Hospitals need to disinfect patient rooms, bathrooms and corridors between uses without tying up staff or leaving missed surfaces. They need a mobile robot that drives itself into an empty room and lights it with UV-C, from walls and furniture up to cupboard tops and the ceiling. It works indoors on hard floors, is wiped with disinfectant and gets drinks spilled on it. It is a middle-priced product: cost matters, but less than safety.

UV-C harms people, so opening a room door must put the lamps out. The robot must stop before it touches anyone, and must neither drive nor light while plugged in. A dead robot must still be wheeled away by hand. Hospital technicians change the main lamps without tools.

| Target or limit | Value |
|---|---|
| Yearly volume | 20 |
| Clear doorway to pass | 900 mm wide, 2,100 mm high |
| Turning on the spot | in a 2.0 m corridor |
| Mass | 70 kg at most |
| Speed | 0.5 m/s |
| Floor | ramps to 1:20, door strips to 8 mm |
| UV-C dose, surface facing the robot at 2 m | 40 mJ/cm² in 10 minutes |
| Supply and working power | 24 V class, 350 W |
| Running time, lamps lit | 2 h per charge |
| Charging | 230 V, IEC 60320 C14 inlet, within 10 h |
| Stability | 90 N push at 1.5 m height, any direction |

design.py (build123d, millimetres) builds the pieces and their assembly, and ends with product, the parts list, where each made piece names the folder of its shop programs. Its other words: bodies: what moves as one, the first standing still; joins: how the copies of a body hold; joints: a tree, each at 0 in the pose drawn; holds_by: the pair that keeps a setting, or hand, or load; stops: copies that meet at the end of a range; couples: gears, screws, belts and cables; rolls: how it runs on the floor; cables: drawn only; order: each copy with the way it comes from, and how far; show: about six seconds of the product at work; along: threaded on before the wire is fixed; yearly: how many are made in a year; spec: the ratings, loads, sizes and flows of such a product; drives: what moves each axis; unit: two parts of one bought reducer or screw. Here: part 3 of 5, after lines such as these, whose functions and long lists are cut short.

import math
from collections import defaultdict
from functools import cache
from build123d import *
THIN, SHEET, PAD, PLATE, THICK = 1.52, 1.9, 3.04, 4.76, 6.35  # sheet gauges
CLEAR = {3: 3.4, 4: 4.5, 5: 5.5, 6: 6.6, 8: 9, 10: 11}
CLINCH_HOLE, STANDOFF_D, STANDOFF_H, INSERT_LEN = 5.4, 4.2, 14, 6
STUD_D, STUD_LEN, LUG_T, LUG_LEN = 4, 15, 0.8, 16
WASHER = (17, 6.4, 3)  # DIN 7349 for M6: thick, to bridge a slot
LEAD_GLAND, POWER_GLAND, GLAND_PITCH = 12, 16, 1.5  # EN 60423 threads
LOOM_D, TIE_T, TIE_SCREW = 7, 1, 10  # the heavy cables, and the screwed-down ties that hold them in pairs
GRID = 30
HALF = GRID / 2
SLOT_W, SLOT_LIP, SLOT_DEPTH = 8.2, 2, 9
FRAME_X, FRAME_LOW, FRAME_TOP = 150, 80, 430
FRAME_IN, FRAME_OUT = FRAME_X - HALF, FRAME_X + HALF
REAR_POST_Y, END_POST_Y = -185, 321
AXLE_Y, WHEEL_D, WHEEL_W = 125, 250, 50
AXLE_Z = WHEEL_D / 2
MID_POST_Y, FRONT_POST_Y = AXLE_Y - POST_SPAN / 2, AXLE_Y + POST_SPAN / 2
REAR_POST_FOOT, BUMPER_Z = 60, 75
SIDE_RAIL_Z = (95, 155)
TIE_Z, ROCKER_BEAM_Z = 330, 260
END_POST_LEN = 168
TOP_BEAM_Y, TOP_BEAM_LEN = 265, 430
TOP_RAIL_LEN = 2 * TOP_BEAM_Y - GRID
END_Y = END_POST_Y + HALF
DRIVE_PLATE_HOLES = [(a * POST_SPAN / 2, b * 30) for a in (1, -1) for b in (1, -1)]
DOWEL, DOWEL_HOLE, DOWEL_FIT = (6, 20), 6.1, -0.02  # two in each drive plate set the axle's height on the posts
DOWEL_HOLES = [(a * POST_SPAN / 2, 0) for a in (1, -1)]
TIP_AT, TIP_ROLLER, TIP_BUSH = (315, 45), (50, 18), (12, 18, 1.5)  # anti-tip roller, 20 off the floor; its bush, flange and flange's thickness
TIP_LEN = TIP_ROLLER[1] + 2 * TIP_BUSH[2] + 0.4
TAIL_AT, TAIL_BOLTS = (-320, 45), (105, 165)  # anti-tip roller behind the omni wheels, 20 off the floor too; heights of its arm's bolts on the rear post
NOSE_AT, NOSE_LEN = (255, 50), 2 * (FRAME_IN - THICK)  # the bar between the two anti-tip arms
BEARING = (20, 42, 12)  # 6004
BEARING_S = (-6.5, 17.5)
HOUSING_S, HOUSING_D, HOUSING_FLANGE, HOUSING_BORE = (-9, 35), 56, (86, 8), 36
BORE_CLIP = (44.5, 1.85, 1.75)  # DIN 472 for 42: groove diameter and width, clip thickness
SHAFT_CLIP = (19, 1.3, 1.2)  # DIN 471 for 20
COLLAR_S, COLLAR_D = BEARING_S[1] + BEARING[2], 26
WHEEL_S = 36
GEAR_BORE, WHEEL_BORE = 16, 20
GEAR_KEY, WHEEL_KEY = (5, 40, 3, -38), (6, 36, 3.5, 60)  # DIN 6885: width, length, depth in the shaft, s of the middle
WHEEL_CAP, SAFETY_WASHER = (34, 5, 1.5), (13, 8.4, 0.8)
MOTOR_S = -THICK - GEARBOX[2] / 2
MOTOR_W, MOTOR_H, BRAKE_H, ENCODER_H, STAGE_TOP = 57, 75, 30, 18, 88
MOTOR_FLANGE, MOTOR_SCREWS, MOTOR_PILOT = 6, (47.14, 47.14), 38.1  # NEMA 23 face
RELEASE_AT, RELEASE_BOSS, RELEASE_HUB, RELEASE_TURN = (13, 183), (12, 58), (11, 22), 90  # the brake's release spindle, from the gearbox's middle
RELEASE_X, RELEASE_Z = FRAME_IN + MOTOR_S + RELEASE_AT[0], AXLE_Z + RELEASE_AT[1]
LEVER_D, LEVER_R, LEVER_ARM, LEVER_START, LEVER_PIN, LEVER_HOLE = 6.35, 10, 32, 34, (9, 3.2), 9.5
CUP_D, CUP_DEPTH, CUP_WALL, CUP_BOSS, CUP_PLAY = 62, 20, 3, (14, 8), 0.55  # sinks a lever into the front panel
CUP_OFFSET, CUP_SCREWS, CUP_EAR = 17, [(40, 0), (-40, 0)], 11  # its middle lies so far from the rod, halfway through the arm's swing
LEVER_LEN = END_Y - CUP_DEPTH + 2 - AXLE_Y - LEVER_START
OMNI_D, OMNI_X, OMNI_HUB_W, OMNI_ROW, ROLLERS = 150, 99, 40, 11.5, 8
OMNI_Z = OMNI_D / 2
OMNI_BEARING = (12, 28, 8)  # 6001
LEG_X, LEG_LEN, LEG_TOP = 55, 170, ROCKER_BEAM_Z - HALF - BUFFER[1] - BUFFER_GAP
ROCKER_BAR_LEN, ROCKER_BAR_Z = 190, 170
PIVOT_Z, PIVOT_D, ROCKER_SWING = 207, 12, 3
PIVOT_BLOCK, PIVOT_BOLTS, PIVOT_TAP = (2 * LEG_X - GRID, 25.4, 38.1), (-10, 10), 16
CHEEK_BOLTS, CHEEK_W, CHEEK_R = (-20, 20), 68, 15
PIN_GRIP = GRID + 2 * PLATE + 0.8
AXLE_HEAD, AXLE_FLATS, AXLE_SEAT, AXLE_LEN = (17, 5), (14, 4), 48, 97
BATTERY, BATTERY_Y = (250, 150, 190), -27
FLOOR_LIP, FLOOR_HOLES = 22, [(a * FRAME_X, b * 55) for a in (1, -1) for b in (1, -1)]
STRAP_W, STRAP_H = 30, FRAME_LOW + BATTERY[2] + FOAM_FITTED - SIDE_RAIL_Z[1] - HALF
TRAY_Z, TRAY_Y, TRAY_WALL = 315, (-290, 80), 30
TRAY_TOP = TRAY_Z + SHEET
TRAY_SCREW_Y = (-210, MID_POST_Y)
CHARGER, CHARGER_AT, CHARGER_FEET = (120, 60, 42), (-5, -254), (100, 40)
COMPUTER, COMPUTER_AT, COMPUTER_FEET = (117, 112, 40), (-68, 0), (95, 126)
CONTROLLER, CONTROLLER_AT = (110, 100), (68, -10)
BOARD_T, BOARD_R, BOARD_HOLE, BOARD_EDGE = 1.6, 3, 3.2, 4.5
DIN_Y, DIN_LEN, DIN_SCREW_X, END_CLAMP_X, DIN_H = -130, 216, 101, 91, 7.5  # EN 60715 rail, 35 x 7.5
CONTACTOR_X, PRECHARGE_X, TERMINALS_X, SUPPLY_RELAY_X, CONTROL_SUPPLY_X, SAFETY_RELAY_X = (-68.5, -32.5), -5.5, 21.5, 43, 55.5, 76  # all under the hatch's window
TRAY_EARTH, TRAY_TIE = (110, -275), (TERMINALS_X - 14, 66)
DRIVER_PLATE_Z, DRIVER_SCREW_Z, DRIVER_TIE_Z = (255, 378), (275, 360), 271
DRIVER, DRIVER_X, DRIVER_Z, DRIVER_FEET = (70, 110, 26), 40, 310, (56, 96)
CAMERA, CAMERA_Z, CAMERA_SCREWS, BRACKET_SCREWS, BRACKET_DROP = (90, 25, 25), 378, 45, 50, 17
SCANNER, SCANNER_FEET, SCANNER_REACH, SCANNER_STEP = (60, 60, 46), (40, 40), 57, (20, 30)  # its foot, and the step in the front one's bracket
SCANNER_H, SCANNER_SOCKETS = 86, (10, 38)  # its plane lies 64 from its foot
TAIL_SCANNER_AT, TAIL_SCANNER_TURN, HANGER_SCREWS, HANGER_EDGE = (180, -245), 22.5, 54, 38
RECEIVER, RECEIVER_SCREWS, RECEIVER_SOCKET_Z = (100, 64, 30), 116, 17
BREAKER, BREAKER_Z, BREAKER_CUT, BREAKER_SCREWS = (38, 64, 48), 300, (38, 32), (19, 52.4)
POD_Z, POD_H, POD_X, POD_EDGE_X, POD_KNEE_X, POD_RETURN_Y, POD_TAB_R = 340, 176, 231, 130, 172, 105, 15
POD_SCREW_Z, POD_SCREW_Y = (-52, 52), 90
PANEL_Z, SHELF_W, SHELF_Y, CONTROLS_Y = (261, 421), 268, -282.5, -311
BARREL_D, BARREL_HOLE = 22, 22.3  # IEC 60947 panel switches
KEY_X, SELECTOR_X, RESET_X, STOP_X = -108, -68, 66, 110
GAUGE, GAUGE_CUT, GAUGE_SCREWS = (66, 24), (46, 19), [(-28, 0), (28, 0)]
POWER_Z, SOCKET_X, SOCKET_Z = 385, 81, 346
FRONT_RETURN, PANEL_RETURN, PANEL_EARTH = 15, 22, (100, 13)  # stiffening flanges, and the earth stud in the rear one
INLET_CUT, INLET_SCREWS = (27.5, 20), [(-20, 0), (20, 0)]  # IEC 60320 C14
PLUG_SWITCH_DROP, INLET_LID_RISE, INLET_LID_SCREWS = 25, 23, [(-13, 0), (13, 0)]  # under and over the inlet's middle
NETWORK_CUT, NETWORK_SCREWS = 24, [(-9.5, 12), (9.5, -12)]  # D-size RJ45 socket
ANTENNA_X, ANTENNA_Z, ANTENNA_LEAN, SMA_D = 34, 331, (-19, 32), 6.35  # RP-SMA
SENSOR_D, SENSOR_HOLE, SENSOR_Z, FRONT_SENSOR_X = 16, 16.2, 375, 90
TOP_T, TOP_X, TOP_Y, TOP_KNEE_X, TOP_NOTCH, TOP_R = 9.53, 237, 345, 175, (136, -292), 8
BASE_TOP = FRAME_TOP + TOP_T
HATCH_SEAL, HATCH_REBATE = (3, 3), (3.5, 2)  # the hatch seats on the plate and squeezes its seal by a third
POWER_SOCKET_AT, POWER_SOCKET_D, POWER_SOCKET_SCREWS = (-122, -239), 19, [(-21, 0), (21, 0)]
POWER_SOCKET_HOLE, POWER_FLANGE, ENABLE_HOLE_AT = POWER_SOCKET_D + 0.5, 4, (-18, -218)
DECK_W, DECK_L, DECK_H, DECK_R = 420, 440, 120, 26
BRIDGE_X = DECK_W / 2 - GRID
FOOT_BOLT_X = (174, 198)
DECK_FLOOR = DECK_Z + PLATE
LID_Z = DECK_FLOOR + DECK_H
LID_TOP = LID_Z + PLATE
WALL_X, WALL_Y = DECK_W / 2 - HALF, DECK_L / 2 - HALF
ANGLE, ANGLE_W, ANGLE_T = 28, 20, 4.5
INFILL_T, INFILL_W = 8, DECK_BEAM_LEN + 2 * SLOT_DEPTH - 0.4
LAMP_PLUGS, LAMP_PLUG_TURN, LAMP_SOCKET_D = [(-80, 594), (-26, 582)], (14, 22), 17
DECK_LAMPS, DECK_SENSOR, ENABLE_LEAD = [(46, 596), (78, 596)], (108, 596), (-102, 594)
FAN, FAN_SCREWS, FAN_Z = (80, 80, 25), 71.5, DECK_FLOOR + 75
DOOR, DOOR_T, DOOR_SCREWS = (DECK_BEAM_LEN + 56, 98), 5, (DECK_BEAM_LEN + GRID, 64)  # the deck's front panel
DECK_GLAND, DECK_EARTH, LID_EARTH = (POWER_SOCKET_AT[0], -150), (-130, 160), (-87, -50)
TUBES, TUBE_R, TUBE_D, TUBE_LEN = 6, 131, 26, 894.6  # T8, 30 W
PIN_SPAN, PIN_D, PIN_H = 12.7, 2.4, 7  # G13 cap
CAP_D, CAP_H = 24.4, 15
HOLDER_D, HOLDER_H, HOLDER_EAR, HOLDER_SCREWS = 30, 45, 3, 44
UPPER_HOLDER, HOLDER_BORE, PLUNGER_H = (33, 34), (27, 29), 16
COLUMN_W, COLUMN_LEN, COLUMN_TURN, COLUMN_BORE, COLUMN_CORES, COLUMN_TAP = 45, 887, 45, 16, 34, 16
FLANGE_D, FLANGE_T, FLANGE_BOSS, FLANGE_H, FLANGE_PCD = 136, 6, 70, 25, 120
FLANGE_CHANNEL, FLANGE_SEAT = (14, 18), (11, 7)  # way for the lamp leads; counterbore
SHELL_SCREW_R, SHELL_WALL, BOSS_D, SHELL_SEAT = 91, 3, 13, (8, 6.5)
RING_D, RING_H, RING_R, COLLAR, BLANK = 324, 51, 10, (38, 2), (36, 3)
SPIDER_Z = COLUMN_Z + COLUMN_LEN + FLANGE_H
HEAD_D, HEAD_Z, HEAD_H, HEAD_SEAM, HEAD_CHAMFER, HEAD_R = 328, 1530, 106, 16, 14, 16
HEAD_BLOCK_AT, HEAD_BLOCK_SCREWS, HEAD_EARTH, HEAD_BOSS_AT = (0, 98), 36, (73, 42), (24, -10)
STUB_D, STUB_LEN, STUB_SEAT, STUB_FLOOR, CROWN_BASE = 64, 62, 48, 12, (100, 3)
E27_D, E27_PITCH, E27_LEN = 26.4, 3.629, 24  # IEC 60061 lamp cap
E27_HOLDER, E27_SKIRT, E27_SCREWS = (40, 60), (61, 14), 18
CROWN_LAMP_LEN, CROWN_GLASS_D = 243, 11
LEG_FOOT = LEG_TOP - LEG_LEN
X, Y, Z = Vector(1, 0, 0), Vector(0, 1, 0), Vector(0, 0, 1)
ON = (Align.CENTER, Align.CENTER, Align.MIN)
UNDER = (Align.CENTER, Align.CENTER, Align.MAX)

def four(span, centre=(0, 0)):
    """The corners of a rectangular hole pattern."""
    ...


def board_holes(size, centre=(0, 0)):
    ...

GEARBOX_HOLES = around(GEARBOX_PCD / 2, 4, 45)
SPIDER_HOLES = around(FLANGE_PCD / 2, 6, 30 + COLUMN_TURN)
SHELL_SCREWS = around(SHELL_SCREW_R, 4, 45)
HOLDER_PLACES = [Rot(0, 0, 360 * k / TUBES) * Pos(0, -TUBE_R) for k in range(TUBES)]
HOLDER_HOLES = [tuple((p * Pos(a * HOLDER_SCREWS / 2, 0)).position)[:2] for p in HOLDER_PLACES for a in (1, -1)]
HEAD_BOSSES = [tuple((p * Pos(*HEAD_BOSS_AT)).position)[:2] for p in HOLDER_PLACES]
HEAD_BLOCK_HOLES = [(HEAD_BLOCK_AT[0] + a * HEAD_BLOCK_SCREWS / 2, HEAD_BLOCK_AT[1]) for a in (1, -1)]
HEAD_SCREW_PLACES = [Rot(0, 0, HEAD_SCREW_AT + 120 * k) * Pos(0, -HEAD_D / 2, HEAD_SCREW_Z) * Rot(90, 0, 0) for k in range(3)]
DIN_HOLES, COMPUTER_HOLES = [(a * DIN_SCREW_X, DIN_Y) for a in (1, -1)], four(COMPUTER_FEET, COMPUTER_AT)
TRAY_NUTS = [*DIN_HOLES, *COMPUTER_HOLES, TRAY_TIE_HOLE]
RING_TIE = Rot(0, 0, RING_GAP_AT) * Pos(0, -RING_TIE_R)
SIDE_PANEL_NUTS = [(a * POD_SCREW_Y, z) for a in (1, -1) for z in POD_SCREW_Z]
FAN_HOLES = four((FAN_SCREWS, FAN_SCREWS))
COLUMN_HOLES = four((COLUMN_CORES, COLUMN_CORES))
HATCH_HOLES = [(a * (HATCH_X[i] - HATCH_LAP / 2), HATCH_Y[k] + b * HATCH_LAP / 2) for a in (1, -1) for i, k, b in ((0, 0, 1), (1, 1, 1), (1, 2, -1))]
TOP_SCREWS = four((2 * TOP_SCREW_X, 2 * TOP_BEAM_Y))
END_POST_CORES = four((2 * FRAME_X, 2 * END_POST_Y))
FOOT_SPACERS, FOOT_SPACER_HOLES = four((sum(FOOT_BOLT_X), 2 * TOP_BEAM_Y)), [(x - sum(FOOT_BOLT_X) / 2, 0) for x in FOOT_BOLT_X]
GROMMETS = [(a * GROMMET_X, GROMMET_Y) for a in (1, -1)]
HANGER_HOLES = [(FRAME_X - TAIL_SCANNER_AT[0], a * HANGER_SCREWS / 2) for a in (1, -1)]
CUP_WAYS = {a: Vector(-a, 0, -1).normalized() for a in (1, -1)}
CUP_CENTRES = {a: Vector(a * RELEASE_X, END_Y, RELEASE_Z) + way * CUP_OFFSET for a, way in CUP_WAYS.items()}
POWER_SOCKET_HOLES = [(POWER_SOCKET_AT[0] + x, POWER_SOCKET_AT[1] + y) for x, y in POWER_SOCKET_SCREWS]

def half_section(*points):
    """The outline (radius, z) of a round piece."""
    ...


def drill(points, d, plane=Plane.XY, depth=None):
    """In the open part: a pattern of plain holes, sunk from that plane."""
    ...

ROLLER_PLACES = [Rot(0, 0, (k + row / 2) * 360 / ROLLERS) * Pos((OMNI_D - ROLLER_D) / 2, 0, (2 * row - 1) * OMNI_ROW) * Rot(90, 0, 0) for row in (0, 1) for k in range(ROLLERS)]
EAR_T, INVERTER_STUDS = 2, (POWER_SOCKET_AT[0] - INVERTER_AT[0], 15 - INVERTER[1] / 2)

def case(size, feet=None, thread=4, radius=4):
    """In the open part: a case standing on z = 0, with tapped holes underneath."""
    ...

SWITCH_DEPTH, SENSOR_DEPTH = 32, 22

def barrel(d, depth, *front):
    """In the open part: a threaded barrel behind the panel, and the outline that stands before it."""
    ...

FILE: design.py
def make_inlet_lid():
    """Drawn shut, with its stud on the plug switch; a plug in the inlet holds it open."""
    stud = -INLET_LID_RISE - PLUG_SWITCH_DROP
    with BuildPart() as lid:
        with BuildSketch(Plane.YZ):
            Polygon((5, 0), (5, 3), (-4, 3), (-4, 8.5), (stud - 7, 8.5), (stud - 7, 7), (-7, 7), (-7, 0), align=None)
        extrude(amount=18, both=True)
        fillet(lid.edges().filter_by(Axis.Z).group_by(Axis.Y)[0], 6)
        with Locations((0, -5.5, 7)):
            Cylinder(2.2, 36, rotation=(0, 90, 0))
        with Locations((0, stud, 1)):
            Cylinder(3, 6.5, align=ON)
        drill(INLET_LID_SCREWS, CLEAR[3])
    return lid.part


def make_network_socket():
    with BuildPart() as socket:
        case((26, 31, 3), radius=3)
        Cylinder(NETWORK_CUT / 2 - 0.3, THIN, align=UNDER)
        Cylinder(9.5, 24, align=UNDER)
        with Locations((0, 0, 3)):
            Box(12, 10, 16, align=UNDER, mode=Mode.SUBTRACT)
        drill(NETWORK_SCREWS, CLEAR[3])
    return socket.part


def make_antenna():
    """Its knuckle is turned up, along y."""
    with BuildPart() as antenna:
        revolve(half_section((0, -9), (SMA_D / 2, -9), (SMA_D / 2, 0), (5.5, 0), (5.5, 27), (0, 27)), Axis.Z)
        with Locations((0, 0, 27)):
            Sphere(6)
        revolve(Pos(0, 0, 27) * Rot(-90, 0, 0) * half_section((0, 0), (5.2, 0), (5.2, 36), (3.4, 42), (2.4, 132), (0, 133)), Axis((0, 0, 27), Y))
    return antenna.part


def make_presence_detector():
    with BuildPart() as detector:
        barrel(SENSOR_D, SENSOR_DEPTH, (9.5, 0), (9.5, 3), (7, 3), (6, 7), (3.5, 9.5))
    return detector.part


def make_signal_lamp():
    with BuildPart() as lamp:
        barrel(SENSOR_D, SENSOR_DEPTH, (9, 0), (9, 1.5), (7, 3), (4, 4))
    return lamp.part


def make_lamp_socket():
    with BuildPart() as socket:
        barrel(LAMP_SOCKET_D, SENSOR_DEPTH, (10.5, 0), (10.5, 2), (8.5, 2), (8.5, 10))
    return socket.part


def make_lamp_plug():
    """Right-angled, screwed on its socket; the cable leaves along x."""
    with BuildPart() as plug:
        with Locations((0, 0, 2.5)):
            Cylinder(10.5, 28, align=ON)
        revolve(Pos(0, 0, 21) * Rot(0, 90, 0) * half_section((0, 0), (8.5, 0), (8.5, 26), (5.5, 36), (0, 36)), Axis((0, 0, 21), X))
        drill([(0, 0)], LAMP_SOCKET_D, Plane.XY.offset(10), 8)
    return plug.part


def make_power_socket():
    with BuildPart() as socket:
        with BuildSketch():
            SlotOverall(52, 26)
        extrude(amount=POWER_FLANGE)
        revolve(half_section((0, -22), (POWER_SOCKET_D / 2, -22), (POWER_SOCKET_D / 2, 0), (12, 0), (12, 16), (0, 16)), Axis.Z)
        drill(POWER_SOCKET_SCREWS, CLEAR[3])
    return socket.part


def make_power_plug():
    """Screwed on its socket; the cable leaves along y."""
    with BuildPart() as plug:
        with Locations((0, 0, POWER_FLANGE + 0.5)):
            Cylinder(17, 70, align=ON)
        fillet(plug.edges().sort_by(Axis.Z)[-1], 11)
        with Locations((0, 0, 26)):
            Cylinder(8, 30, rotation=(-90, 0, 0), align=ON)
        drill([(0, 0)], 24, Plane.XY.offset(16), 14)
        side_screws(17, 30, 50)
    return plug.part


COUPLER = (9, 32)


def make_lead_coupler():
    """Plug and socket, mated."""
    r, length = COUPLER[0] / 2, COUPLER[1]
    with BuildPart() as coupler:
        revolve(half_section((0, 0), (r - 2, 0), (r, 8), (r, length - 8), (r - 2, length), (0, length)), Axis.Z)
    return coupler.part


# ================================================================ bought lamps and holders
PINS = [(a * PIN_SPAN / 2, 0) for a in (1, -1)]


def holder_ears():
    """In the open part: the foot of a tube holder, on z = 0."""
    with BuildSketch() as outline:
        SlotOverall(HOLDER_SCREWS + 9, 14)
    extrude(outline.sketch, HOLDER_EAR)
    drill([(a * HOLDER_SCREWS / 2, 0) for a in (1, -1)], CLEAR[3])


def pin_funnels(face):
    """In the open part: the two contacts of a G13 holder, each under a lead-in."""
    with Locations(Plane.XY.offset(face)):
        with Locations(*PINS):
            CounterSinkHole(PIN_D / 2 + 0.05, 3, PIN_H + 2, 90)


def make_lower_tube_holder():
    """Its face lies in view, just under the ring's collar."""
    with BuildPart() as holder:
        holder_ears()
        Cylinder(HOLDER_D / 2, HOLDER_H - 10, align=ON)
        Cylinder(TUBE_D / 2, HOLDER_H, align=ON)
        pin_funnels(HOLDER_H)
    return holder.part


def make_upper_tube_holder():
    """Stands on the upper socket plate, over its hole."""
    with BuildPart() as holder:
        holder_ears()
        Cylinder(UPPER_HOLDER[0] / 2, UPPER_HOLDER[1], align=ON)
        drill([(0, 0)], HOLDER_BORE[0], Plane.YX, HOLDER_BORE[1])
    return holder.part


def make_holder_plunger():
    """Sprung, with its face on z = 0; 15 mm of its travel are left over the fitted tube."""
    with BuildPart() as plunger:
        Cylinder(HOLDER_BORE[0] / 2 - 0.05, PLUNGER_H, align=UNDER)
        pin_funnels(0)
    return plunger.part


def make_uv_tube():
    r, neck = TUBE_D / 2, CAP_D / 2
    with BuildPart() as tube:
        revolve(half_section((0, CAP_H), (neck, CAP_H), (r, CAP_H + 4), (r, TUBE_LEN - CAP_H - 4), (neck, TUBE_LEN - CAP_H), (0, TUBE_LEN - CAP_H)), Axis.Z)
    return tube.part


def make_tube_cap():
    with BuildPart() as cap:
        Cylinder(CAP_D / 2, CAP_H, align=ON)
        with Locations(*PINS):
            Cylinder(PIN_D / 2, PIN_H, align=UNDER)
    return cap.part


def make_head_terminals():
    with BuildPart() as block:
        Box(HEAD_BLOCK_SCREWS + 9, 20, HOLDER_EAR, align=ON)
        Box(HEAD_BLOCK_SCREWS - 8, 20, 20, align=ON)
        drill([(a * HEAD_BLOCK_SCREWS / 2, 0) for a in (1, -1)], CLEAR[3])
    return block.part


def side_screws(radius, z, first=0):
    """In the open part: the sunk screws that hold a round case's two halves together."""
    for turn in (first, first + 180):
        drill([(0, 0)], 4, Plane(Rot(0, 0, turn) * Pos(radius, 0, z) * Rot(0, 90, 0)), 2)


def make_crown_holder():
    """Its flared skirt covers the stub's mouth."""
    r, high, skirt, hem = E27_HOLDER[0] / 2, E27_HOLDER[1], E27_SKIRT[0] / 2, STUB_LEN - STUB_SEAT + 0.2
    with BuildPart() as holder:
        with BuildSketch(Plane.XZ):
            with BuildLine():
                Polyline((skirt, hem + 2), (skirt, hem), (r, hem), (r, 0), (0, 0), (0, high - E27_LEN), (4, high - E27_LEN), (4, 3), (E27_D / 2, 3), (E27_D / 2, high),
                         (r - 3, high), (r - 1, high - 2), (r - 1, hem + 2 + E27_SKIRT[1]))
                TangentArc((r - 1, hem + 2 + E27_SKIRT[1]), (skirt, hem + 2), tangent=(0, -1))
            make_face()
        revolve(axis=Axis.Z)
        drill([(a * E27_SCREWS / 2, 0) for a in (1, -1)], CLEAR[3])
        side_screws(r - 1, high - 8)
    return holder.part


CROWN_LAMP_BASE, CROWN_LAMP_CAP, CROWN_LAMP_WELL = 52, (17, 32, 8), (44, 5)


def make_crown_lamp_base():
    """The E27 cap lies under z = 0. Over a neck and a cone, the ballast's housing ends in a round rim; the glass stands in an oblong cap, in a well within that rim."""
    top = CROWN_LAMP_BASE - CROWN_LAMP_CAP[2]
    with BuildPart() as base:
        revolve(half_section((0, -E27_LEN), (E27_D / 2, -E27_LEN), (E27_D / 2, 0.5), (16, 0.5), (16, 5), (28, 16), (28, 17), (30, 17), (30, top), (0, top)), Axis.Z)
        fillet(base.edges().sort_by(Axis.Z)[-1], 4)
        drill([(0, 0)], CROWN_LAMP_WELL[0], Plane.XY.offset(top), CROWN_LAMP_WELL[1])
        with BuildSketch(Plane.XY.offset(CROWN_LAMP_BASE)):
            RectangleRounded(*CROWN_LAMP_CAP[:2], 4)
        extrude(amount=-CROWN_LAMP_CAP[2] - CROWN_LAMP_WELL[1])
        side_screws(30, 25, 50)
    return base.part


def make_crown_lamp_glass():
    with BuildPart() as glass:
        with Locations(*[(0, a * (CROWN_GLASS_D / 2 + 0.8), CROWN_LAMP_BASE) for a in (1, -1)]):
            Cylinder(CROWN_GLASS_D / 2, CROWN_LAMP_LEN - CROWN_LAMP_BASE, align=ON)
        fillet(glass.edges().filter_by(GeomType.CIRCLE).group_by(Axis.Z)[-1], 4)
        with Locations((0, 0, CROWN_LAMP_LEN - 10)):
            Cylinder(4, CROWN_GLASS_D, rotation=(90, 0, 0))
    return glass.part


# ================================================================ where each copy lies, in the order of assembly
# The screws of the frame, rocker, drives, bridges, deck and column take medium thread-locker where they have no lock nut.
places, bodies, joins, order = defaultdict(list), defaultdict(list, frame=[]), [], []
benches, slot_nuts, located = [order], defaultdict(list), {}


def at(point, z=Z, x=None):
    return Location(Plane(point, x_dir=x, z_dir=z))


def axis(location):
    return Plane(location).z_dir


def listed(vector):
    return [round(v, 4) + 0.0 for v in vector]


def place(name, *where, body="frame"):
    """Copies of a piece; gives their names."""
    copies = [f"{name}-{len(places[name]) + k + 1}" for k in range(len(where))]
    places[name] += where
    bodies[body] += copies
    located.update(zip(copies, where))
    return copies


def bring(copies, way=None, travel=60):
    """One step of the order: the copies come in from that side."""
    benches[-1].append({"put": list(copies), **({"from": listed(way), "travel": travel} if way else {})})


def bring_by(copies, *moves):
    """One step of the order with several straight moves, listed from the copies' place outward."""
    benches[-1].append({"put": list(copies), "path": [listed(move) for move in moves]})


def fit(name, where, way=None, travel=60, body="frame", join=None):
    """Places a copy and brings it in; join is (other copy, kind)."""
    copy, = place(name, where, body=body)
    bring([copy], way, travel)
    if join:
        joins.append([copy, *join])
    return copy


def fit_all(name, points, way, travel=20, body="frame", join=None):
    """Like copies whose axes point along way, brought in together."""
    copies = place(name, *[at(p, way) for p in points], body=body)
    bring(copies, way, travel)
    joins.extend([copy, *join] for copy in copies if join)
    return copies


class Aside:
    """What is brought in within the block is built apart, as a group."""

    def __init__(self, name):
        self.name = name

    def __enter__(self):
        benches.append([])
        return [f"@{self.name}"]

    def __exit__(self, *error):
        order.append({"group": self.name, "steps": benches.pop()})


def screws(kind, size, length, points, way, body="frame", side=None):
    """side: the open side of the frame through which they are brought to their holes."""
    name = f"{kind} screw M{size}x{length}"
    if side:
        bring_by(place(name, *[at(p, way) for p in points], body=body), way * (GRID + length), side * 4 * GRID)
    else:
        fit_all(name, points, way, length + 3, body)


def slot_screws(kind, size, length, grip, spots, way, body="frame", washer=False, side=None):
    """Screws through a grip into slot nuts; each spot is a profile and a point on its face."""
    for host, point in spots:
        slot_nuts[host] += place(f"Slot nut M{size}", at(point, way, axis(located[host])), body=body)
    seats = [Vector(point) + way * grip for host, point in spots]
    if washer:
        fit_all("Washer M6", seats, way, 5, body)
    screws(kind, size, length, [p + way * WASHER[2] * washer for p in seats], way, body, side)


def core_bolts(points, way):
    """M8 bolts from the slot's floor, across the profiles that have these middles, into the next ones' cores."""
    screws("Cap", 8, 40, [Vector(p) + way * (HALF - SLOT_DEPTH) for p in points], way)


def level(points, z):
    return [Vector(x, y, z) for x, y in points]


def on(location, points, z=0):
    return [(location * Pos(x, y, z)).position for x, y in points]


def panel_part(name, where, size=BARREL_D, wall=THIN, also=None):
    """A barrel through a panel, with its nut behind."""
    way, copies = axis(where), place(name, where)
    bring(copies + (place(also, where) if also else []), way, 45)
    fit("Antenna nut" if size == SMA_D else f"Panel nut M{size}", where * Pos(0, 0, -wall) * Rot(180, 0, 0), -way, 35)
    return copies[0]


def flanged_part(name, where, holes):
    """A flange 3 mm thick on the rear panel, with two screws and lock nuts."""
    way = axis(where)
    fit(name, where, way, 30)
    screws("Button", 3, 10, on(where, holes, 3), way)
    fit_all("Lock nut M3", on(where, holes, -THIN), -way, 8)


def earth_point(point, way, sheet, t, *leads):
    """A pressed-in stud on bare metal, with a toothed washer, a ring lug toward each lead, and a nut; gives the lugs' mouths."""
    fit("Earth stud", at(point, way), -way, STUD_LEN + 3, join=(sheet, "press"))
    stack = [("Toothed washer", leads[0]), *[("Earth lug", lead) for lead in leads], ("Nut M4", leads[0])]
    seats = [at(Vector(point) + way * (t + k * LUG_T), way, lead) for k, (name, lead) in enumerate(stack)]
    for (name, lead), seat in zip(stack, seats):
        fit(name, seat, way, STUD_LEN)
    return [(seat * Pos(LUG_LEN, 0, 2)).position for seat in seats[1:-1]]


def angle_bracket(corner, toward, under, beside, side=None):
    """In the corner between the top of one profile and the side of another."""
    fit("Angle bracket", at(corner, Z, toward.cross(Z)), (toward + Z).normalized(), 20)
    slot_screws("Button", 6, 12, ANGLE_T, [(under, Vector(corner) + toward * HALF)], Z, side=side)
    slot_screws("Button", 6, 12, ANGLE_T, [(beside, Vector(corner) + Z * HALF)], toward, side=side)


def buffer_on(host, point, way):
    """A rubber buffer, screwed into a slot nut."""
    fit("Buffer", at(point, way), way, 15)
    slot_nuts[host] += place("Slot nut M6", at(point, way, axis(located[host])))


def cord_grip(where):
    fit("Cord grip", where, axis(where), 20)
    screws("Button", 4, 8, on(where, [(TIE_SCREW, 0)], 2), axis(where))


SIDE_NAMES = {1: "right", -1: "left"}
RAIL_Z = FRAME_TOP - HALF

# ---------------------------------------------------------------- 1. side frames and rocker beam
rear_post, mid_post, front_post, low_rail, mid_rail, tie, side_frame = {}, {}, {}, {}, {}, {}, {}

for a, side in SIDE_NAMES.items():
    x = a * FRAME_X
    with Aside(f"{side} front post") as front_leg:
        front_post[a] = fit("Front post", Pos(x, FRONT_POST_Y, FRAME_LOW))
        tie[a, 1] = fit("Tie rail", at((x, FRONT_POST_Y + HALF, TIE_Z), Y, X), Y)
        core_bolts([(x, FRONT_POST_Y, TIE_Z)], -Y)
    with Aside(f"{side} side frame") as side_frame[a]:
        rear_post[a] = fit("Rear post", Pos(x, REAR_POST_Y, REAR_POST_FOOT))
        tie[a, -1] = fit("Tie rail", at((x, REAR_POST_Y - HALF, TIE_Z), -Y, X), -Y)
        core_bolts([(x, REAR_POST_Y, TIE_Z)], Y)
        low_rail[a] = fit("Side rail", at((x, REAR_POST_Y + HALF, SIDE_RAIL_Z[0]), Y, X), Y)
        core_bolts([(x, REAR_POST_Y, SIDE_RAIL_Z[0])], -Y)
        mid_post[a] = fit("Middle post", Pos(x, MID_POST_Y, FRAME_LOW), Y)
        core_bolts([(x, MID_POST_Y, SIDE_RAIL_Z[0])], Y)
        bring(front_leg, Y)
        fit("Top rail", at((x, -TOP_RAIL_LEN / 2, RAIL_Z), Y, X), Z)
        core_bolts([(x, y, RAIL_Z) for y in (REAR_POST_Y, MID_POST_Y, FRONT_POST_Y)], Z)

with Aside("rocker beam") as beam_group:
    rocker_beam = fit("Rocker beam", at((-FRAME_IN, REAR_POST_Y, ROCKER_BEAM_Z), X, Y))
    for a in (1, -1):
        buffer_on(rocker_beam, (a * LEG_X, REAR_POST_Y, ROCKER_BEAM_Z - HALF), -Z)
    for b in (-1, 1):
        fit("Rocker cheek", at((0, REAR_POST_Y + b * HALF, PIVOT_Z), b * Y, -b * X), b * Y, 10)
    screws("Cap", 8, 50, [(x, REAR_POST_Y - HALF - PLATE, ROCKER_BEAM_Z) for x in CHEEK_BOLTS], -Y)
    fit_all("Lock nut M8", [(x, REAR_POST_Y + HALF + PLATE, ROCKER_BEAM_Z) for x in CHEEK_BOLTS], Y)

bring(side_frame[1])
bring(beam_group, -X)
core_bolts([(FRAME_X, REAR_POST_Y, ROCKER_BEAM_Z)], X)
bring(side_frame[-1], -X)
core_bolts([(-FRAME_X, REAR_POST_Y, ROCKER_BEAM_Z)], -X)
for a in (1, -1):  # a kerb under the rocker would twist its beam on the core bolts alone
    angle_bracket((a * FRAME_IN, REAR_POST_Y, ROCKER_BEAM_Z + HALF), -a * X, rocker_beam, rear_post[a])
for a in (1, -1):
    buffer_on(rear_post[a], (a * FRAME_OUT, REAR_POST_Y, BUMPER_Z), a * X)

DRIVER_Y = FRONT_POST_Y + HALF - SHEET
battery_tie = at((-TIE_SCREW, DRIVER_Y + SHEET, DRIVER_TIE_Z), Y, X)  # holds the battery's leads on their way up to the breaker; drawn before it is pulled tight
with Aside("driver plate") as plate_group:
    plate = fit("Driver plate", Pos(0, FRONT_POST_Y, DRIVER_PLATE_Z[0]))
    fit_all("Clinch nut", [(0, DRIVER_Y, DRIVER_TIE_Z)], -Y, 6, join=(plate, "press"))
    cord_grip(battery_tie)
bring(plate_group, Y, 160)
for a in (1, -1):
    slot_screws("Button", 5, 8, SHEET, [(front_post[a], (a * FRAME_IN, FRONT_POST_Y, z)) for z in DRIVER_SCREW_Z], -a * X)
for a in (1, -1):
    where = at((a * DRIVER_X, DRIVER_Y, DRIVER_Z), -Y, X)
    fit("Motor driver", where, -Y)
    screws("Button", 4, 8, on(where, four(DRIVER_FEET), -SHEET), Y)

# ---------------------------------------------------------------- 2. rocker with its omni wheels
omni_axle, omni_rollers = {}, {}
for a, side in SIDE_NAMES.items():
    out, wheel = a * X, f"{side} omni wheel"
    centre = at((a * OMNI_X, REAR_POST_Y, OMNI_Z), out, -Z)
    with Aside(wheel) as omni:
        hub, = place("Omni hub", centre, body=wheel)
        omni_rollers[a] = place("Omni roller", *[centre * p for p in ROLLER_PLACES], body=wheel)
        bring([hub, *omni_rollers[a]])
        for b in (1, -1):
            seat = centre * Pos(0, 0, b * (OMNI_HUB_W - OMNI_BEARING[2]) / 2 - OMNI_BEARING[2] / 2)
            rings = place("Omni bearing outer ring", seat, body=wheel) + place("Omni bearing inner ring", seat, body="rocker")
            bring(rings, b * out, 20)
            joins.append([rings[0], hub, "press"])
            if b == 1:
                fit("Omni spacer", centre * Pos(0, 0, OMNI_BEARING[2] - OMNI_HUB_W / 2), -out, 45, "rocker")
    with Aside(f"{side} omni axle") as omni_axle[a]:
        fit("Omni axle", at((a * (OMNI_X + OMNI_HUB_W / 2), REAR_POST_Y, OMNI_Z), -out, Y), body="rocker")
        bring(omni, -out, AXLE_LEN + 5)
        fit("Axle collar", at((a * (LEG_X + HALF), REAR_POST_Y, OMNI_Z), out), -out, AXLE_LEN, "rocker")

rocker_leg = {}
with Aside("rocker") as rocker:
    block = fit("Pivot block", Pos(0, REAR_POST_Y, PIVOT_Z), body="rocker")
    for b in (1, -1):
        fit("Flanged bush", at((0, REAR_POST_Y + b * PIVOT_BLOCK[1] / 2, PIVOT_Z), b * Y), b * Y, 20, "rocker", (block, "press"))
    for a in (1, -1):
        rocker_leg[a] = fit("Rocker leg", at((a * LEG_X, REAR_POST_Y, LEG_FOOT), Z, a * X), a * X, 20, "rocker")
        screws("Cap", 6, 35, [(a * (LEG_X + HALF - SLOT_DEPTH), REAR_POST_Y, PIVOT_Z + z) for z in PIVOT_BOLTS], a * X, "rocker")
    bar = fit("Rocker bar", at((-ROCKER_BAR_LEN / 2, REAR_POST_Y - GRID, ROCKER_BAR_Z), X, Y), -Y, 20, "rocker")
    slot_screws("Cap", 6, 40, GRID, [(bar, (a * LEG_X, REAR_POST_Y - HALF, ROCKER_BAR_Z)) for a in (1, -1)], Y, "rocker", washer=True)
    for a in (1, -1):
        bring(omni_axle[a], a * X, AXLE_LEN)
        fit("Axle plate", at((a * (LEG_X - HALF), REAR_POST_Y, OMNI_Z), -a * X, Y), -a * X, 22, "rocker")
        fit_all("Lock nut M10", [(a * (LEG_X - HALF - PLATE), REAR_POST_Y, OMNI_Z)], -a * X, 20, "rocker")
bring(rocker, -Z, 200)
pivot = at((0, REAR_POST_Y - HALF - PLATE, PIVOT_Z), Y, X)
pin = fit("Pivot pin", pivot, -Y)
fit("E-clip", pivot * Pos(0, 0, PIN_GRIP + 0.1) * Rot(0, 0, 180), -Z, 25, join=(pin, "snap"))
receiver = Pos(0, REAR_POST_Y, ROCKER_BEAM_Z + HALF)
fit("Radio receiver", receiver, Z, 40)
slot_screws("Button", 5, 8, EAR_T, [(rocker_beam, p) for p in on(receiver, [(a * RECEIVER_SCREWS / 2, 0) for a in (1, -1)])], Z)

# ---------------------------------------------------------------- 3. drive units
drive_axis, drive_shaft, release = {}, {}, {}
for a, side in SIDE_NAMES.items():
    out, wheel = a * X, f"{side} wheel"
    s0 = drive_axis[a] = at((a * FRAME_IN, AXLE_Y, AXLE_Z), out, a * Y)
    motor = at((a * (FRAME_IN + MOTOR_S), AXLE_Y, AXLE_Z), Z, out)
    release[a] = at((a * RELEASE_X, AXLE_Y, RELEASE_Z), Y, -Z)
    with Aside(f"{side} shaft") as shaft_group:
        shaft = drive_shaft[a] = fit("Wheel shaft", s0, body=wheel)
        for s in BEARING_S[::-1]:
            rings = place("Wheel bearing inner ring", s0 * Pos(0, 0, s), body=wheel) + place("Wheel bearing outer ring", s0 * Pos(0, 0, s))
            bring(rings, -out, 110)
            joins.append([rings[0], shaft, "press"])
            if s == BEARING_S[1]:
                fit("Bearing spacer", s0 * Pos(0, 0, BEARING_S[0] + BEARING[2]), -out, 100, wheel)
        fit("Shaft circlip", s0 * Pos(0, 0, BEARING_S[0] - SHAFT_CLIP[2]), -out, 70, wheel, (shaft, "snap"))
        for name, bore, key in (("Gearbox key", GEAR_BORE, GEAR_KEY), ("Wheel key", WHEEL_BORE, WHEEL_KEY)):
            fit(name, s0 * at((0, bore / 2 - key[2], key[3]), Y, Z), Z, 12, wheel, (shaft, "press"))  # tapped into a P9 keyway
    with Aside(f"{side} drive plate") as plate_group:
        plate = fit("Drive plate", at((a * (FRAME_IN - THICK / 2) - THICK / 2, AXLE_Y, AXLE_Z), X, Y))
        fit_all("Dowel", on(s0, DOWEL_HOLES, -THICK), out, 10, join=(plate, "press"))
    with Aside(f"{side} drive") as drive:
        housing = fit("Bearing housing", s0)
        bring(shaft_group, out, 110)
        fit("Bore circlip", s0 * Pos(0, 0, COLLAR_S + BORE_CLIP[1] - BORE_CLIP[2]), out, 65, join=(housing, "snap"))
        bring(plate_group, -out, 80)
        turning = place("Motor rotor", motor, body=f"{side} rotor") + place("Gearbox input", motor, body=f"{side} rotor")
        bring([*place("Gearbox case", motor), *place("Gearbox output", s0, body=wheel), turning[1]], -out, 70)
        screws("Cap", 6, 25, on(s0, GEARBOX_HOLES, HOUSING_FLANGE[1]), out)
        spindle, = place("Release spindle", release[a], body=f"{side} brake release")
        bring([*(place(name, motor)[0] for name in ("Motor stator", "Motor brake", "Motor encoder")), turning[0], spindle], Z, 30)
        joins.append([*turning, "press"])  # a keyed slip fit that the input's own collar clamps
        screws("Cap", 4, 12, on(motor, four(MOTOR_SCREWS), STAGE_TOP + MOTOR_FLANGE), Z)
    bring_by(drive, -out * (DOWEL[1] - THICK + 1), -Z * 300)
    slot_screws("Cap", 6, 14, THICK, [(mid_post[a] if p.Y < AXLE_Y else front_post[a], p) for p in on(s0, DRIVE_PLATE_HOLES)], -out)

# ---------------------------------------------------------------- 4. nose
# It stands on a slope of 15 degrees any way, but 60 N sideways at 1.5 m tips it: it is wheeled by its deck, never by its tower.
nose_bar = fit("Nose bar", at((-NOSE_LEN / 2, *NOSE_AT), X, Y), -Z)
for a, side in SIDE_NAMES.items():
    out, centre = a * X, at((a * (FRAME_IN + TIP_LEN / 2), *TIP_AT), a * X)
    screws("Cap", 8, 20, [(a * FRAME_IN, *NOSE_AT)], out)
    bring(place("Anti-tip roller", centre, body=f"{side} anti-tip roller") + place("Anti-tip bush", centre), out, 20)
    screws("Cap", 8, 40, [(a * (FRAME_IN + TIP_LEN), *TIP_AT)], out)
    fit_all("Lock nut M8", [(a * (FRAME_IN - THICK), *TIP_AT)], -out)
# The front scanner's plane lies 100 high, where it meets the legs of stands and trolleys.
bracket = Pos(0, NOSE_AT[0], NOSE_AT[1] + HALF + SHEET) * Rot(0, 180, 0)
front_scanner = bracket * Pos(0, SCANNER_REACH, SCANNER_STEP[1]) * Rot(0, 180, 0)
with Aside("front scanner") as scanner_group:
    fit("Scanner bracket", bracket)
    fit("Laser scanner", front_scanner, Z, 20)
    screws("Button", 3, 6, on(front_scanner, four(SCANNER_FEET), -SHEET), -Z)
bring(scanner_group, (Z + Y * 20).normalized(), 100)
slot_screws("Button", 5, 8, SHEET, [(nose_bar, (a * BRACKET_SCREWS / 2, NOSE_AT[0], NOSE_AT[1] + HALF)) for a in (1, -1)], Z)


# ---------------------------------------------------------------- 5. electronics tray
def mount_board(name, size, centre, sheet, under):
    """On four pressed-in standoffs, whose feet lie flush with the sheet's underside."""
    holes = board_holes(size, centre)
    posts = place("Standoff", *[Pos(x, y, under) for x, y in holes])
    bring(posts, -Z, STANDOFF_H + 3)
    joins.extend([post, sheet, "press"] for post in posts)
    fit(name, Pos(*centre, under + STANDOFF_H), Z, 30)
    screws("Button", 3, 8, level(holes, under + STANDOFF_H + BOARD_T), Z)


with Aside("electronics") as electronics:
    tray = fit("Electronics tray", Pos(0, 0, TRAY_Z))
    fit_all("Clinch nut", level(TRAY_NUTS, TRAY_Z), -Z, 6, join=(tray, "press"))
    mount_board("Controller board", CONTROLLER, CONTROLLER_AT, tray, TRAY_Z)
    fit_all("Grommet", level(GROMMETS, TRAY_Z), Z, 10, join=(tray, "snap"))
    tray_earth, = earth_point((*TRAY_EARTH, TRAY_Z), Z, tray, SHEET, -Y)
    din = fit("DIN rail", Pos(0, DIN_Y, TRAY_TOP), Z)
    screws("Button", 4, 8, level(DIN_HOLES, TRAY_TOP + 1), Z)
    for name, x in (*[("Contactor", x) for x in CONTACTOR_X], ("Precharge module", PRECHARGE_X), ("Terminal block", TERMINALS_X), ("Supply relay", SUPPLY_RELAY_X),
                    ("Control supply", CONTROL_SUPPLY_X), ("Safety relay", SAFETY_RELAY_X), ("End clamp", END_CLAMP_X), ("End clamp", -END_CLAMP_X)):
        fit(name, Pos(x, DIN_Y, TRAY_TOP + DIN_H), Z, 70, join=(din, "snap"))
    fit("Charger", Pos(*CHARGER_AT, TRAY_TOP), Z)
    screws("Button", 4, 8, level(four(CHARGER_FEET, CHARGER_AT), TRAY_Z), -Z)
bring(electronics, Z, 130)
for a in (1, -1):
    slot_screws("Button", 5, 8, SHEET, [(host, (a * FRAME_IN, y, TIE_Z)) for host, y in zip((tie[a, -1], mid_post[a]), TRAY_SCREW_Y)], -a * X)
fit("Computer", Pos(*COMPUTER_AT, TRAY_TOP), Z, 130)
screws("Button", 4, 8, level(COMPUTER_HOLES, TRAY_TOP + EAR_T), Z)
cord_grip(Pos(*TRAY_TIE, TRAY_TOP))

# ---------------------------------------------------------------- 6. battery
# It is changed from either side, with that side's wheel, covers, upper rail and the strap off: it is lifted over the lower rail and slid out.
fit("Floor plate", Pos(0, BATTERY_Y, FRAME_LOW - SHEET), -Z)
slot_screws("Button", 5, 8, SHEET, [(low_rail[x // FRAME_X], (x, BATTERY_Y + y, FRAME_LOW)) for x, y in FLOOR_HOLES], -Z)
for a in (-1, 1):
    x, z = a * FRAME_X, SIDE_RAIL_Z[1]
    if a > 0:
        bring_by(place("Battery", Pos(0, BATTERY_Y, FRAME_LOW)), Z * (GRID + 2), X * 2 * FRAME_OUT)
    mid_rail[a] = fit("Side rail", at((x, REAR_POST_Y + HALF, z), Y, X), a * X)
    fit("Bolt plate", at((x, REAR_POST_Y - HALF, z), -Y, X), -Y, 10)
    screws("Cap", 8, 50, [(x, REAR_POST_Y - HALF - PAD, z)], -Y)
    angle_bracket((x, MID_POST_Y - HALF, z + HALF), -Y, mid_rail[a], mid_post[a], a * X)
with Aside("battery strap") as strap_group:
    strap = fit("Battery strap", Pos(0, BATTERY_Y, SIDE_RAIL_Z[1] + HALF))
    fit("Foam pad", Pos(0, BATTERY_Y, SIDE_RAIL_Z[1] + HALF + STRAP_H), -Z, 20, join=(strap, "glue"))
bring_by(strap_group, Z * 3, -Y * (BATTERY[1] / 2 + STRAP_W), X * 350)
for a in (1, -1):
    slot_screws("Button", 5, 8, SHEET, [(mid_rail[a], (a * FRAME_X, BATTERY_Y, SIDE_RAIL_Z[1] + HALF))], Z, side=a * X)

# ---------------------------------------------------------------- 7. top beams, panels, covers, top plate, bridges, rear scanners, wheels
top_beam, end_post, corner_cover = {}, {}, {}
for b in (-1, 1):
    top_beam[b] = fit("Top beam", at((-b * TOP_BEAM_LEN / 2, b * TOP_BEAM_Y, RAIL_Z), b * X, b * Y), b * Y)
    core_bolts([(a * FRAME_X, b * TOP_BEAM_Y, RAIL_Z) for a in (1, -1)], b * Y)
    for a in (1, -1):
        end_post[a, b] = fit("End post", at((a * FRAME_X, b * END_POST_Y, FRAME_TOP - END_POST_LEN), Z, b * X), b * Y)
        core_bolts([(a * FRAME_X, b * END_POST_Y, TIE_Z)], b * Y)

camera = at((0, END_Y - 1 - CAMERA[2], CAMERA_Z), Y, X)
with Aside("camera") as camera_group:
    fit("Camera bracket", Pos(0, TOP_BEAM_Y + HALF, RAIL_Z))
    fit("Depth camera", camera, Y, 30)
    screws("Button", 3, 6, on(camera, [(a * CAMERA_SCREWS / 2, 0) for a in (1, -1)], -SHEET), -Y)
bring(camera_group, Y)
slot_screws("Button", 5, 8, SHEET, [(top_beam[1], (a * BRACKET_SCREWS / 2, TOP_BEAM_Y + HALF, RAIL_Z)) for a in (1, -1)], Y)

for a, side in SIDE_NAMES.items():
    where = at((a * FRAME_OUT, 0, POD_Z), a * X, a * Y)
    with Aside(f"{side} side panel") as panel_group:
        panel = fit("Side panel", where)
        fit_all("Clinch nut", on(where, SIDE_PANEL_NUTS), -a * X, 6, join=(panel, "press"))
        panel_part("Presence detector", where * Pos(0, SENSOR_Z - POD_Z, SHEET), SENSOR_D, SHEET)
    bring(panel_group, a * X)
    slot_screws("Button", 5, 8, SHEET, [(post[a], (a * FRAME_OUT, y, POD_Z + z)) for post, y in ((rear_post, REAR_POST_Y), (front_post, FRONT_POST_Y)) for z in POD_SCREW_Z], a * X)

REAR_Y = -END_Y - THIN


def rear(x, z):
    return at((x, REAR_Y, z), -Y, X)


def shelf(x):
    return Pos(x, CONTROLS_Y, PANEL_Z[1])


with Aside("rear panel") as rear_group:
    panel = fit("Rear panel", Pos(0, REAR_Y, 0))
    panel_earth = earth_point((PANEL_EARTH[0], REAR_Y + PANEL_EARTH[1], PANEL_Z[0]), Z, panel, THIN, -X, Y)
    fit("Shelf seal", Pos(0, 0, PANEL_Z[1]), Z, 20, join=(panel, "glue"))
    flanged_part("Battery gauge", shelf(0), GAUGE_SCREWS)
    panel_part("Key switch", shelf(KEY_X), also="Switch key")
    panel_part("Selector", shelf(SELECTOR_X))
    panel_part("Reset button", shelf(RESET_X))
    panel_part("Stop switch", shelf(STOP_X), also="Stop mushroom")
    flanged_part("Mains inlet", rear(SOCKET_X, SOCKET_Z), INLET_SCREWS)
    panel_part("Plug switch", rear(SOCKET_X, SOCKET_Z - PLUG_SWITCH_DROP), SENSOR_D)
    flanged_part("Inlet lid", rear(SOCKET_X, SOCKET_Z + INLET_LID_RISE), INLET_LID_SCREWS)
    flanged_part("Network socket", rear(-SOCKET_X, SOCKET_Z), NETWORK_SCREWS)
    panel_part("Power button", rear(0, POWER_Z))
    for a, lean in zip((-1, 1), ANTENNA_LEAN):
        panel_part("Antenna", rear(a * ANTENNA_X, ANTENNA_Z) * Rot(0, 0, -lean), SMA_D)
bring(rear_group, -Y, 70)
breaker = at((0, END_Y + THIN, BREAKER_Z), Y, X)
with Aside("front panel") as front_group:
    panel = fit("Front panel", at((0, END_Y, POD_Z), Y, -X))
    panel_part("Presence detector", at((FRONT_SENSOR_X, END_Y + THIN, SENSOR_Z), Y, X), SENSOR_D)
    fit("Breaker", breaker, -Y, 20)
    screws("Button", 3, 6, on(breaker, four(BREAKER_SCREWS)), Y)
    for a in (1, -1):
        cup = at(CUP_CENTRES[a], Y, CUP_WAYS[a])
        fit("Lever cup", cup, -Y, 20)
        screws("Button", 3, 10, on(cup, CUP_SCREWS, THIN), Y)
        fit_all("Lock nut M3", on(cup, CUP_SCREWS, -CUP_WALL), -Y, 8)
bring(front_group, Y)
for a, side in SIDE_NAMES.items():  # with both levers turned inward the robot is wheeled by hand, whatever the key, the stop button and the battery do
    body, cross = f"{side} brake release", (release[a] * Pos(0, 0, LEVER_START + LEVER_PIN[0])).position
    fit("Release lever", release[a] * Pos(0, 0, LEVER_START), Y, LEVER_LEN, body)
    screws("Button", 3, 16, [cross + Z * RELEASE_HUB[0] / 2], Z, body)
    fit_all("Lock nut M3", [cross - Z * RELEASE_HUB[0] / 2], -Z, 8, body)

for (a, b), turn in {(1, -1): Rot(0, 0, 0), (-1, -1): Rot(0, 180, 0), (-1, 1): Rot(0, 0, 180), (1, 1): Rot(180, 0, 0)}.items():
    corner_cover[a, b] = fit("Corner cover", Pos(0, 0, POD_Z) * turn, Vector(a, b, 0).normalized(), 130)
    slot_screws("Button", 5, 10, 2 * THIN, [(end_post[a, b], (a * FRAME_X, b * END_Y, POD_Z + z)) for z in POD_SCREW_Z], b * Y)
    screws("Button", 4, 8, [(a * (FRAME_OUT + SHEET + THIN), b * POD_SCREW_Y, POD_Z + z) for z in POD_SCREW_Z], a * X)

with Aside("top plate") as top_group:
    top = fit("Top plate", Pos(0, 0, FRAME_TOP))
    fit_all("Insert M4", level(HATCH_HOLES, BASE_TOP), Z, 12, join=(top, "press"))  # knurled and melted in, as are all the inserts
    fit_all(f"Cable gland M{LEAD_GLAND}", level([ENABLE_HOLE_AT], FRAME_TOP), -Z, 12)
    fit("Hatch seal", Pos(0, 0, BASE_TOP - HATCH_REBATE[1]), Z, 10, join=(top, "glue"))
    fit("Power socket", Pos(*POWER_SOCKET_AT, BASE_TOP), Z, 30)
    fit_all("Tapping screw", level(POWER_SOCKET_HOLES, BASE_TOP + POWER_FLANGE), Z, 15)
bring(top_group, Z)
screws("Countersunk", 8, 25, level(END_POST_CORES, BASE_TOP), Z)
slot_screws("Countersunk", 5, 16, TOP_T, [(top_beam[y // TOP_BEAM_Y], (x, y, FRAME_TOP)) for x, y in TOP_SCREWS], Z)
bring(place("Foot spacer", *[Pos(x, y, FRAME_TOP) for x, y in FOOT_SPACERS]), Z, 20)
fit("Hatch", Pos(0, 0, BASE_TOP), Z, 20)
screws("Button", 4, 8, level(HATCH_HOLES, BASE_TOP + SHEET), Z)

bridge_foot = {}
for a, side in SIDE_NAMES.items():
    x, z = a * BRIDGE_X, BASE_TOP + GRID
    with Aside(f"{side} bridge") as bridge:
        rail = fit("Bridge rail", at((x, -DECK_L / 2, z + HALF), Y, X))
        for b in (1, -1):
            foot = bridge_foot[a, b] = fit("Bridge foot", at((x - b * GRID, b * (DECK_L / 2 + GRID), z), b * X, b * Y), b * Y)
            for end in (located[foot] * Pos(0, 0, 2 * GRID), located[foot] * Rot(0, 0, 90) * Rot(180, 0, 0)):
                fit("Foot cap", end, axis(end), 12, join=(foot, "press"))
            fit("Bridge joiner", Pos(x, b * DECK_L / 2, z - PLATE), -Z, 40)
            slot_screws("Cap", 6, 12, PLATE, [(foot if abs(p.Y) > DECK_L / 2 else rail, p) for p in level(four((GRID, GRID), (x, b * DECK_L / 2)), z)], -Z)
    bring(bridge, Z)
    slot_screws("Cap", 6, 50, GRID + TOP_T, [(bridge_foot[a, b], (a * u, b * TOP_BEAM_Y, BASE_TOP)) for b in (1, -1) for u in FOOT_BOLT_X], -Z, washer=True)

# A scanner hangs in each rear corner. Its plane, 245 high, passes under the covers along the whole flank and across the tail
tail_scanner = {}
for a, side in SIDE_NAMES.items():
    hanger = at((a * TAIL_SCANNER_AT[0], TAIL_SCANNER_AT[1], TIE_Z - HALF - THICK), Z, a * X)
    where = tail_scanner[a] = hanger * Rot(0, 0, -90 - a * TAIL_SCANNER_TURN) * Rot(0, 180, 0)
    with Aside(f"{side} scanner") as scanner_group:
        fit("Scanner hanger", hanger)
        fit("Laser scanner", where, -Z, 20)
        screws("Countersunk", 3, 12, on(where, four(SCANNER_FEET), -THICK), Z)
    bring_by(scanner_group, -Z * SCANNER_H, a * X * 4 * GRID)
    slot_screws("Button", 5, 12, THICK, [(tie[a, -1], p) for p in on(hanger, HANGER_HOLES, THICK)], -Z)

# Behind the omni wheels hang two more anti-tip rollers: without them 78 N backward at 1.5 m would tip the robot
for a, side in SIDE_NAMES.items():
    out, centre = a * X, at((a * (FRAME_OUT - TIP_LEN / 2), *TAIL_AT), a * X)
    with Aside(f"{side} tail arm") as arm_group:
        fit("Tail arm", at((a * (FRAME_OUT + PLATE / 2) - PLATE / 2, REAR_POST_Y, 0), X, Y))
        bring(place("Anti-tip roller", centre, body=f"{side} tail roller") + place("Anti-tip bush", centre), -out, 20)
        screws("Cap", 8, 40, [(a * (FRAME_OUT + PLATE), *TAIL_AT)], out)
        fit_all("Lock nut M8", [(a * (FRAME_OUT - TIP_LEN), *TAIL_AT)], -out)
    bring(arm_group, out)
    slot_screws("Cap", 6, 12, PLATE, [(rear_post[a], (a * FRAME_OUT, REAR_POST_Y, z)) for z in TAIL_BOLTS], out)

for a, side in SIDE_NAMES.items():
    out, wheel, hub = a * X, f"{side} wheel", drive_axis[a] * Pos(0, 0, WHEEL_S)
    bring(place("Wheel centre", hub, body=wheel) + place("Wheel tread", hub, body=wheel), out, 70)
    fit("Wheel cap", hub * Pos(0, 0, WHEEL_W), out, 10, wheel)
    fit("Safety washer", hub * Pos(0, 0, WHEEL_W + WHEEL_CAP[1]), out, 10, wheel)
    screws("Cap", 8, 20, on(hub, [(0, 0)], WHEEL_W + WHEEL_CAP[1] + SAFETY_WASHER[2]), out, wheel)
    fit("Brush strip", Pos(a * (FRAME_IN + WHEEL_S + WHEEL_W / 2), AXLE_Y, AXLE_Z), -Y, 20, join=(corner_cover[a, 1], "glue"))
fit("Power plug", Pos(*POWER_SOCKET_AT, BASE_TOP), Z, 30)

# ---------------------------------------------------------------- 8. tower on the deck's lid
LOW_PLATE_TOP, SPIDER_TOP, HEAD_TOP = LID_TOP + PLATE, SPIDER_Z + PLATE, HEAD_Z + HEAD_H
foot_flange = Pos(0, 0, LOW_PLATE_TOP) * Rot(0, 0, COLUMN_TURN)
top_flange = Pos(0, 0, SPIDER_Z) * Rot(0, 0, COLUMN_TURN) * Rot(0, 180, 0)
with Aside("column") as column_group:
    fit("Column", foot_flange * Pos(0, 0, FLANGE_H))
    fit("Column flange", foot_flange, -Z)
    screws("Cap", 6, 30, on(foot_flange, COLUMN_HOLES, FLANGE_SEAT[1]), -Z)
with Aside("head frame") as head_group:
    plate = fit("Socket plate", Pos(0, 0, SPIDER_Z))
    head_earth, = earth_point((*HEAD_EARTH, SPIDER_Z), Z, plate, PLATE, Y)
    fit("Column flange", top_flange, -Z)
    screws("Cap", 6, 20, level(SPIDER_HOLES, SPIDER_TOP), Z)
    fit_all("Lock nut M6", level(SPIDER_HOLES, SPIDER_Z - FLANGE_T), -Z)
    fit("Head terminals", Pos(*HEAD_BLOCK_AT, SPIDER_TOP), Z, 20)
    screws("Button", 3, 8, level(HEAD_BLOCK_HOLES, SPIDER_TOP + HOLDER_EAR), Z)
    with Aside("head tray") as tray_group:
        head_tray = fit("Head tray", Pos(0, 0, HEAD_Z))
        for p in HEAD_SCREW_PLACES:
            fit("Insert M4", Pos(0, 0, HEAD_Z) * p * Pos(0, 0, -SHELL_WALL - 0.4), axis(p), 12, join=(head_tray, "press"))
    bring(tray_group, -Z, 70)
    screws("Cap", 4, 40, level(HEAD_BOSSES, HEAD_Z + SHELL_SEAT[1]), -Z)
with Aside("tower") as tower:
    lid = fit("Deck lid", Pos(0, 0, LID_Z))
    lid_earth, = earth_point((*LID_EARTH, LID_TOP), -Z, lid, PLATE, Y)
    cord_grip(Pos(0, 0, LID_TOP) * RING_TIE)
    fit("Socket plate", Pos(0, 0, LID_TOP), Z, 20)
    bring(column_group, Z)
    screws("Cap", 6, 25, level(SPIDER_HOLES, LOW_PLATE_TOP + FLANGE_T), Z)
    fit_all("Lock nut M6", level(SPIDER_HOLES, LID_Z), -Z)
    bring(place("Lower tube holder", *[Pos(0, 0, LOW_PLATE_TOP) * p for p in HOLDER_PLACES]), Z, 20)
    screws("Button", 3, 6, level(HOLDER_HOLES, LOW_PLATE_TOP + HOLDER_EAR), Z)
    fit("Lower ring", Pos(0, 0, LID_TOP + RING_H) * Rot(0, 180, 0), Z, COLUMN_LEN + RING_H)
    screws("Cap", 4, 45, level(SHELL_SCREWS, LID_TOP + RING_H - SHELL_SEAT[1]), Z)
    bring(head_group, Z)
    screws("Cap", 6, 30, on(top_flange, COLUMN_HOLES, FLANGE_SEAT[1]), Z)

# ---------------------------------------------------------------- 9. deck
INFILL_Y = WALL_Y + INFILL_T / 2


def deck_rear(x, z):
    return at((x, -INFILL_Y, z), -Y, X)


with Aside("deck rear panel") as deck_rear_group:
    fit("Deck rear panel", at((0, INFILL_T - INFILL_Y, DECK_FLOOR), -Y, X))
    for spot in LAMP_PLUGS:
        panel_part("Lamp socket", deck_rear(*spot), LAMP_SOCKET_D, INFILL_T)
    for name, spot in (*[("Signal lamp", p) for p in DECK_LAMPS], ("Presence detector", DECK_SENSOR)):
        panel_part(name, deck_rear(*spot), SENSOR_D, INFILL_T)
    fit(f"Cable gland M{LEAD_GLAND}", deck_rear(*ENABLE_LEAD) * Pos(0, 0, -INFILL_T) * Rot(180, 0, 0), Y, 12)
door = at((0, DECK_L / 2, FAN_Z), Y, X)

with Aside("deck front panel") as deck_front_group:
    fit("Deck front panel", door)
    fan, guard = door * Rot(180, 0, 0), door * Pos(0, 0, DOOR_T)
    fit("Fan", fan, -Y, 30)
    fit("Fan filter", guard, Y, 20)
    screws("Button", 4, 40, on(guard, FAN_HOLES, 5), Y)
    fit_all("Lock nut M4", on(fan, FAN_HOLES, FAN[2]), -Y, 12)

deck_post, deck_side, deck_beam = {}, {}, {}
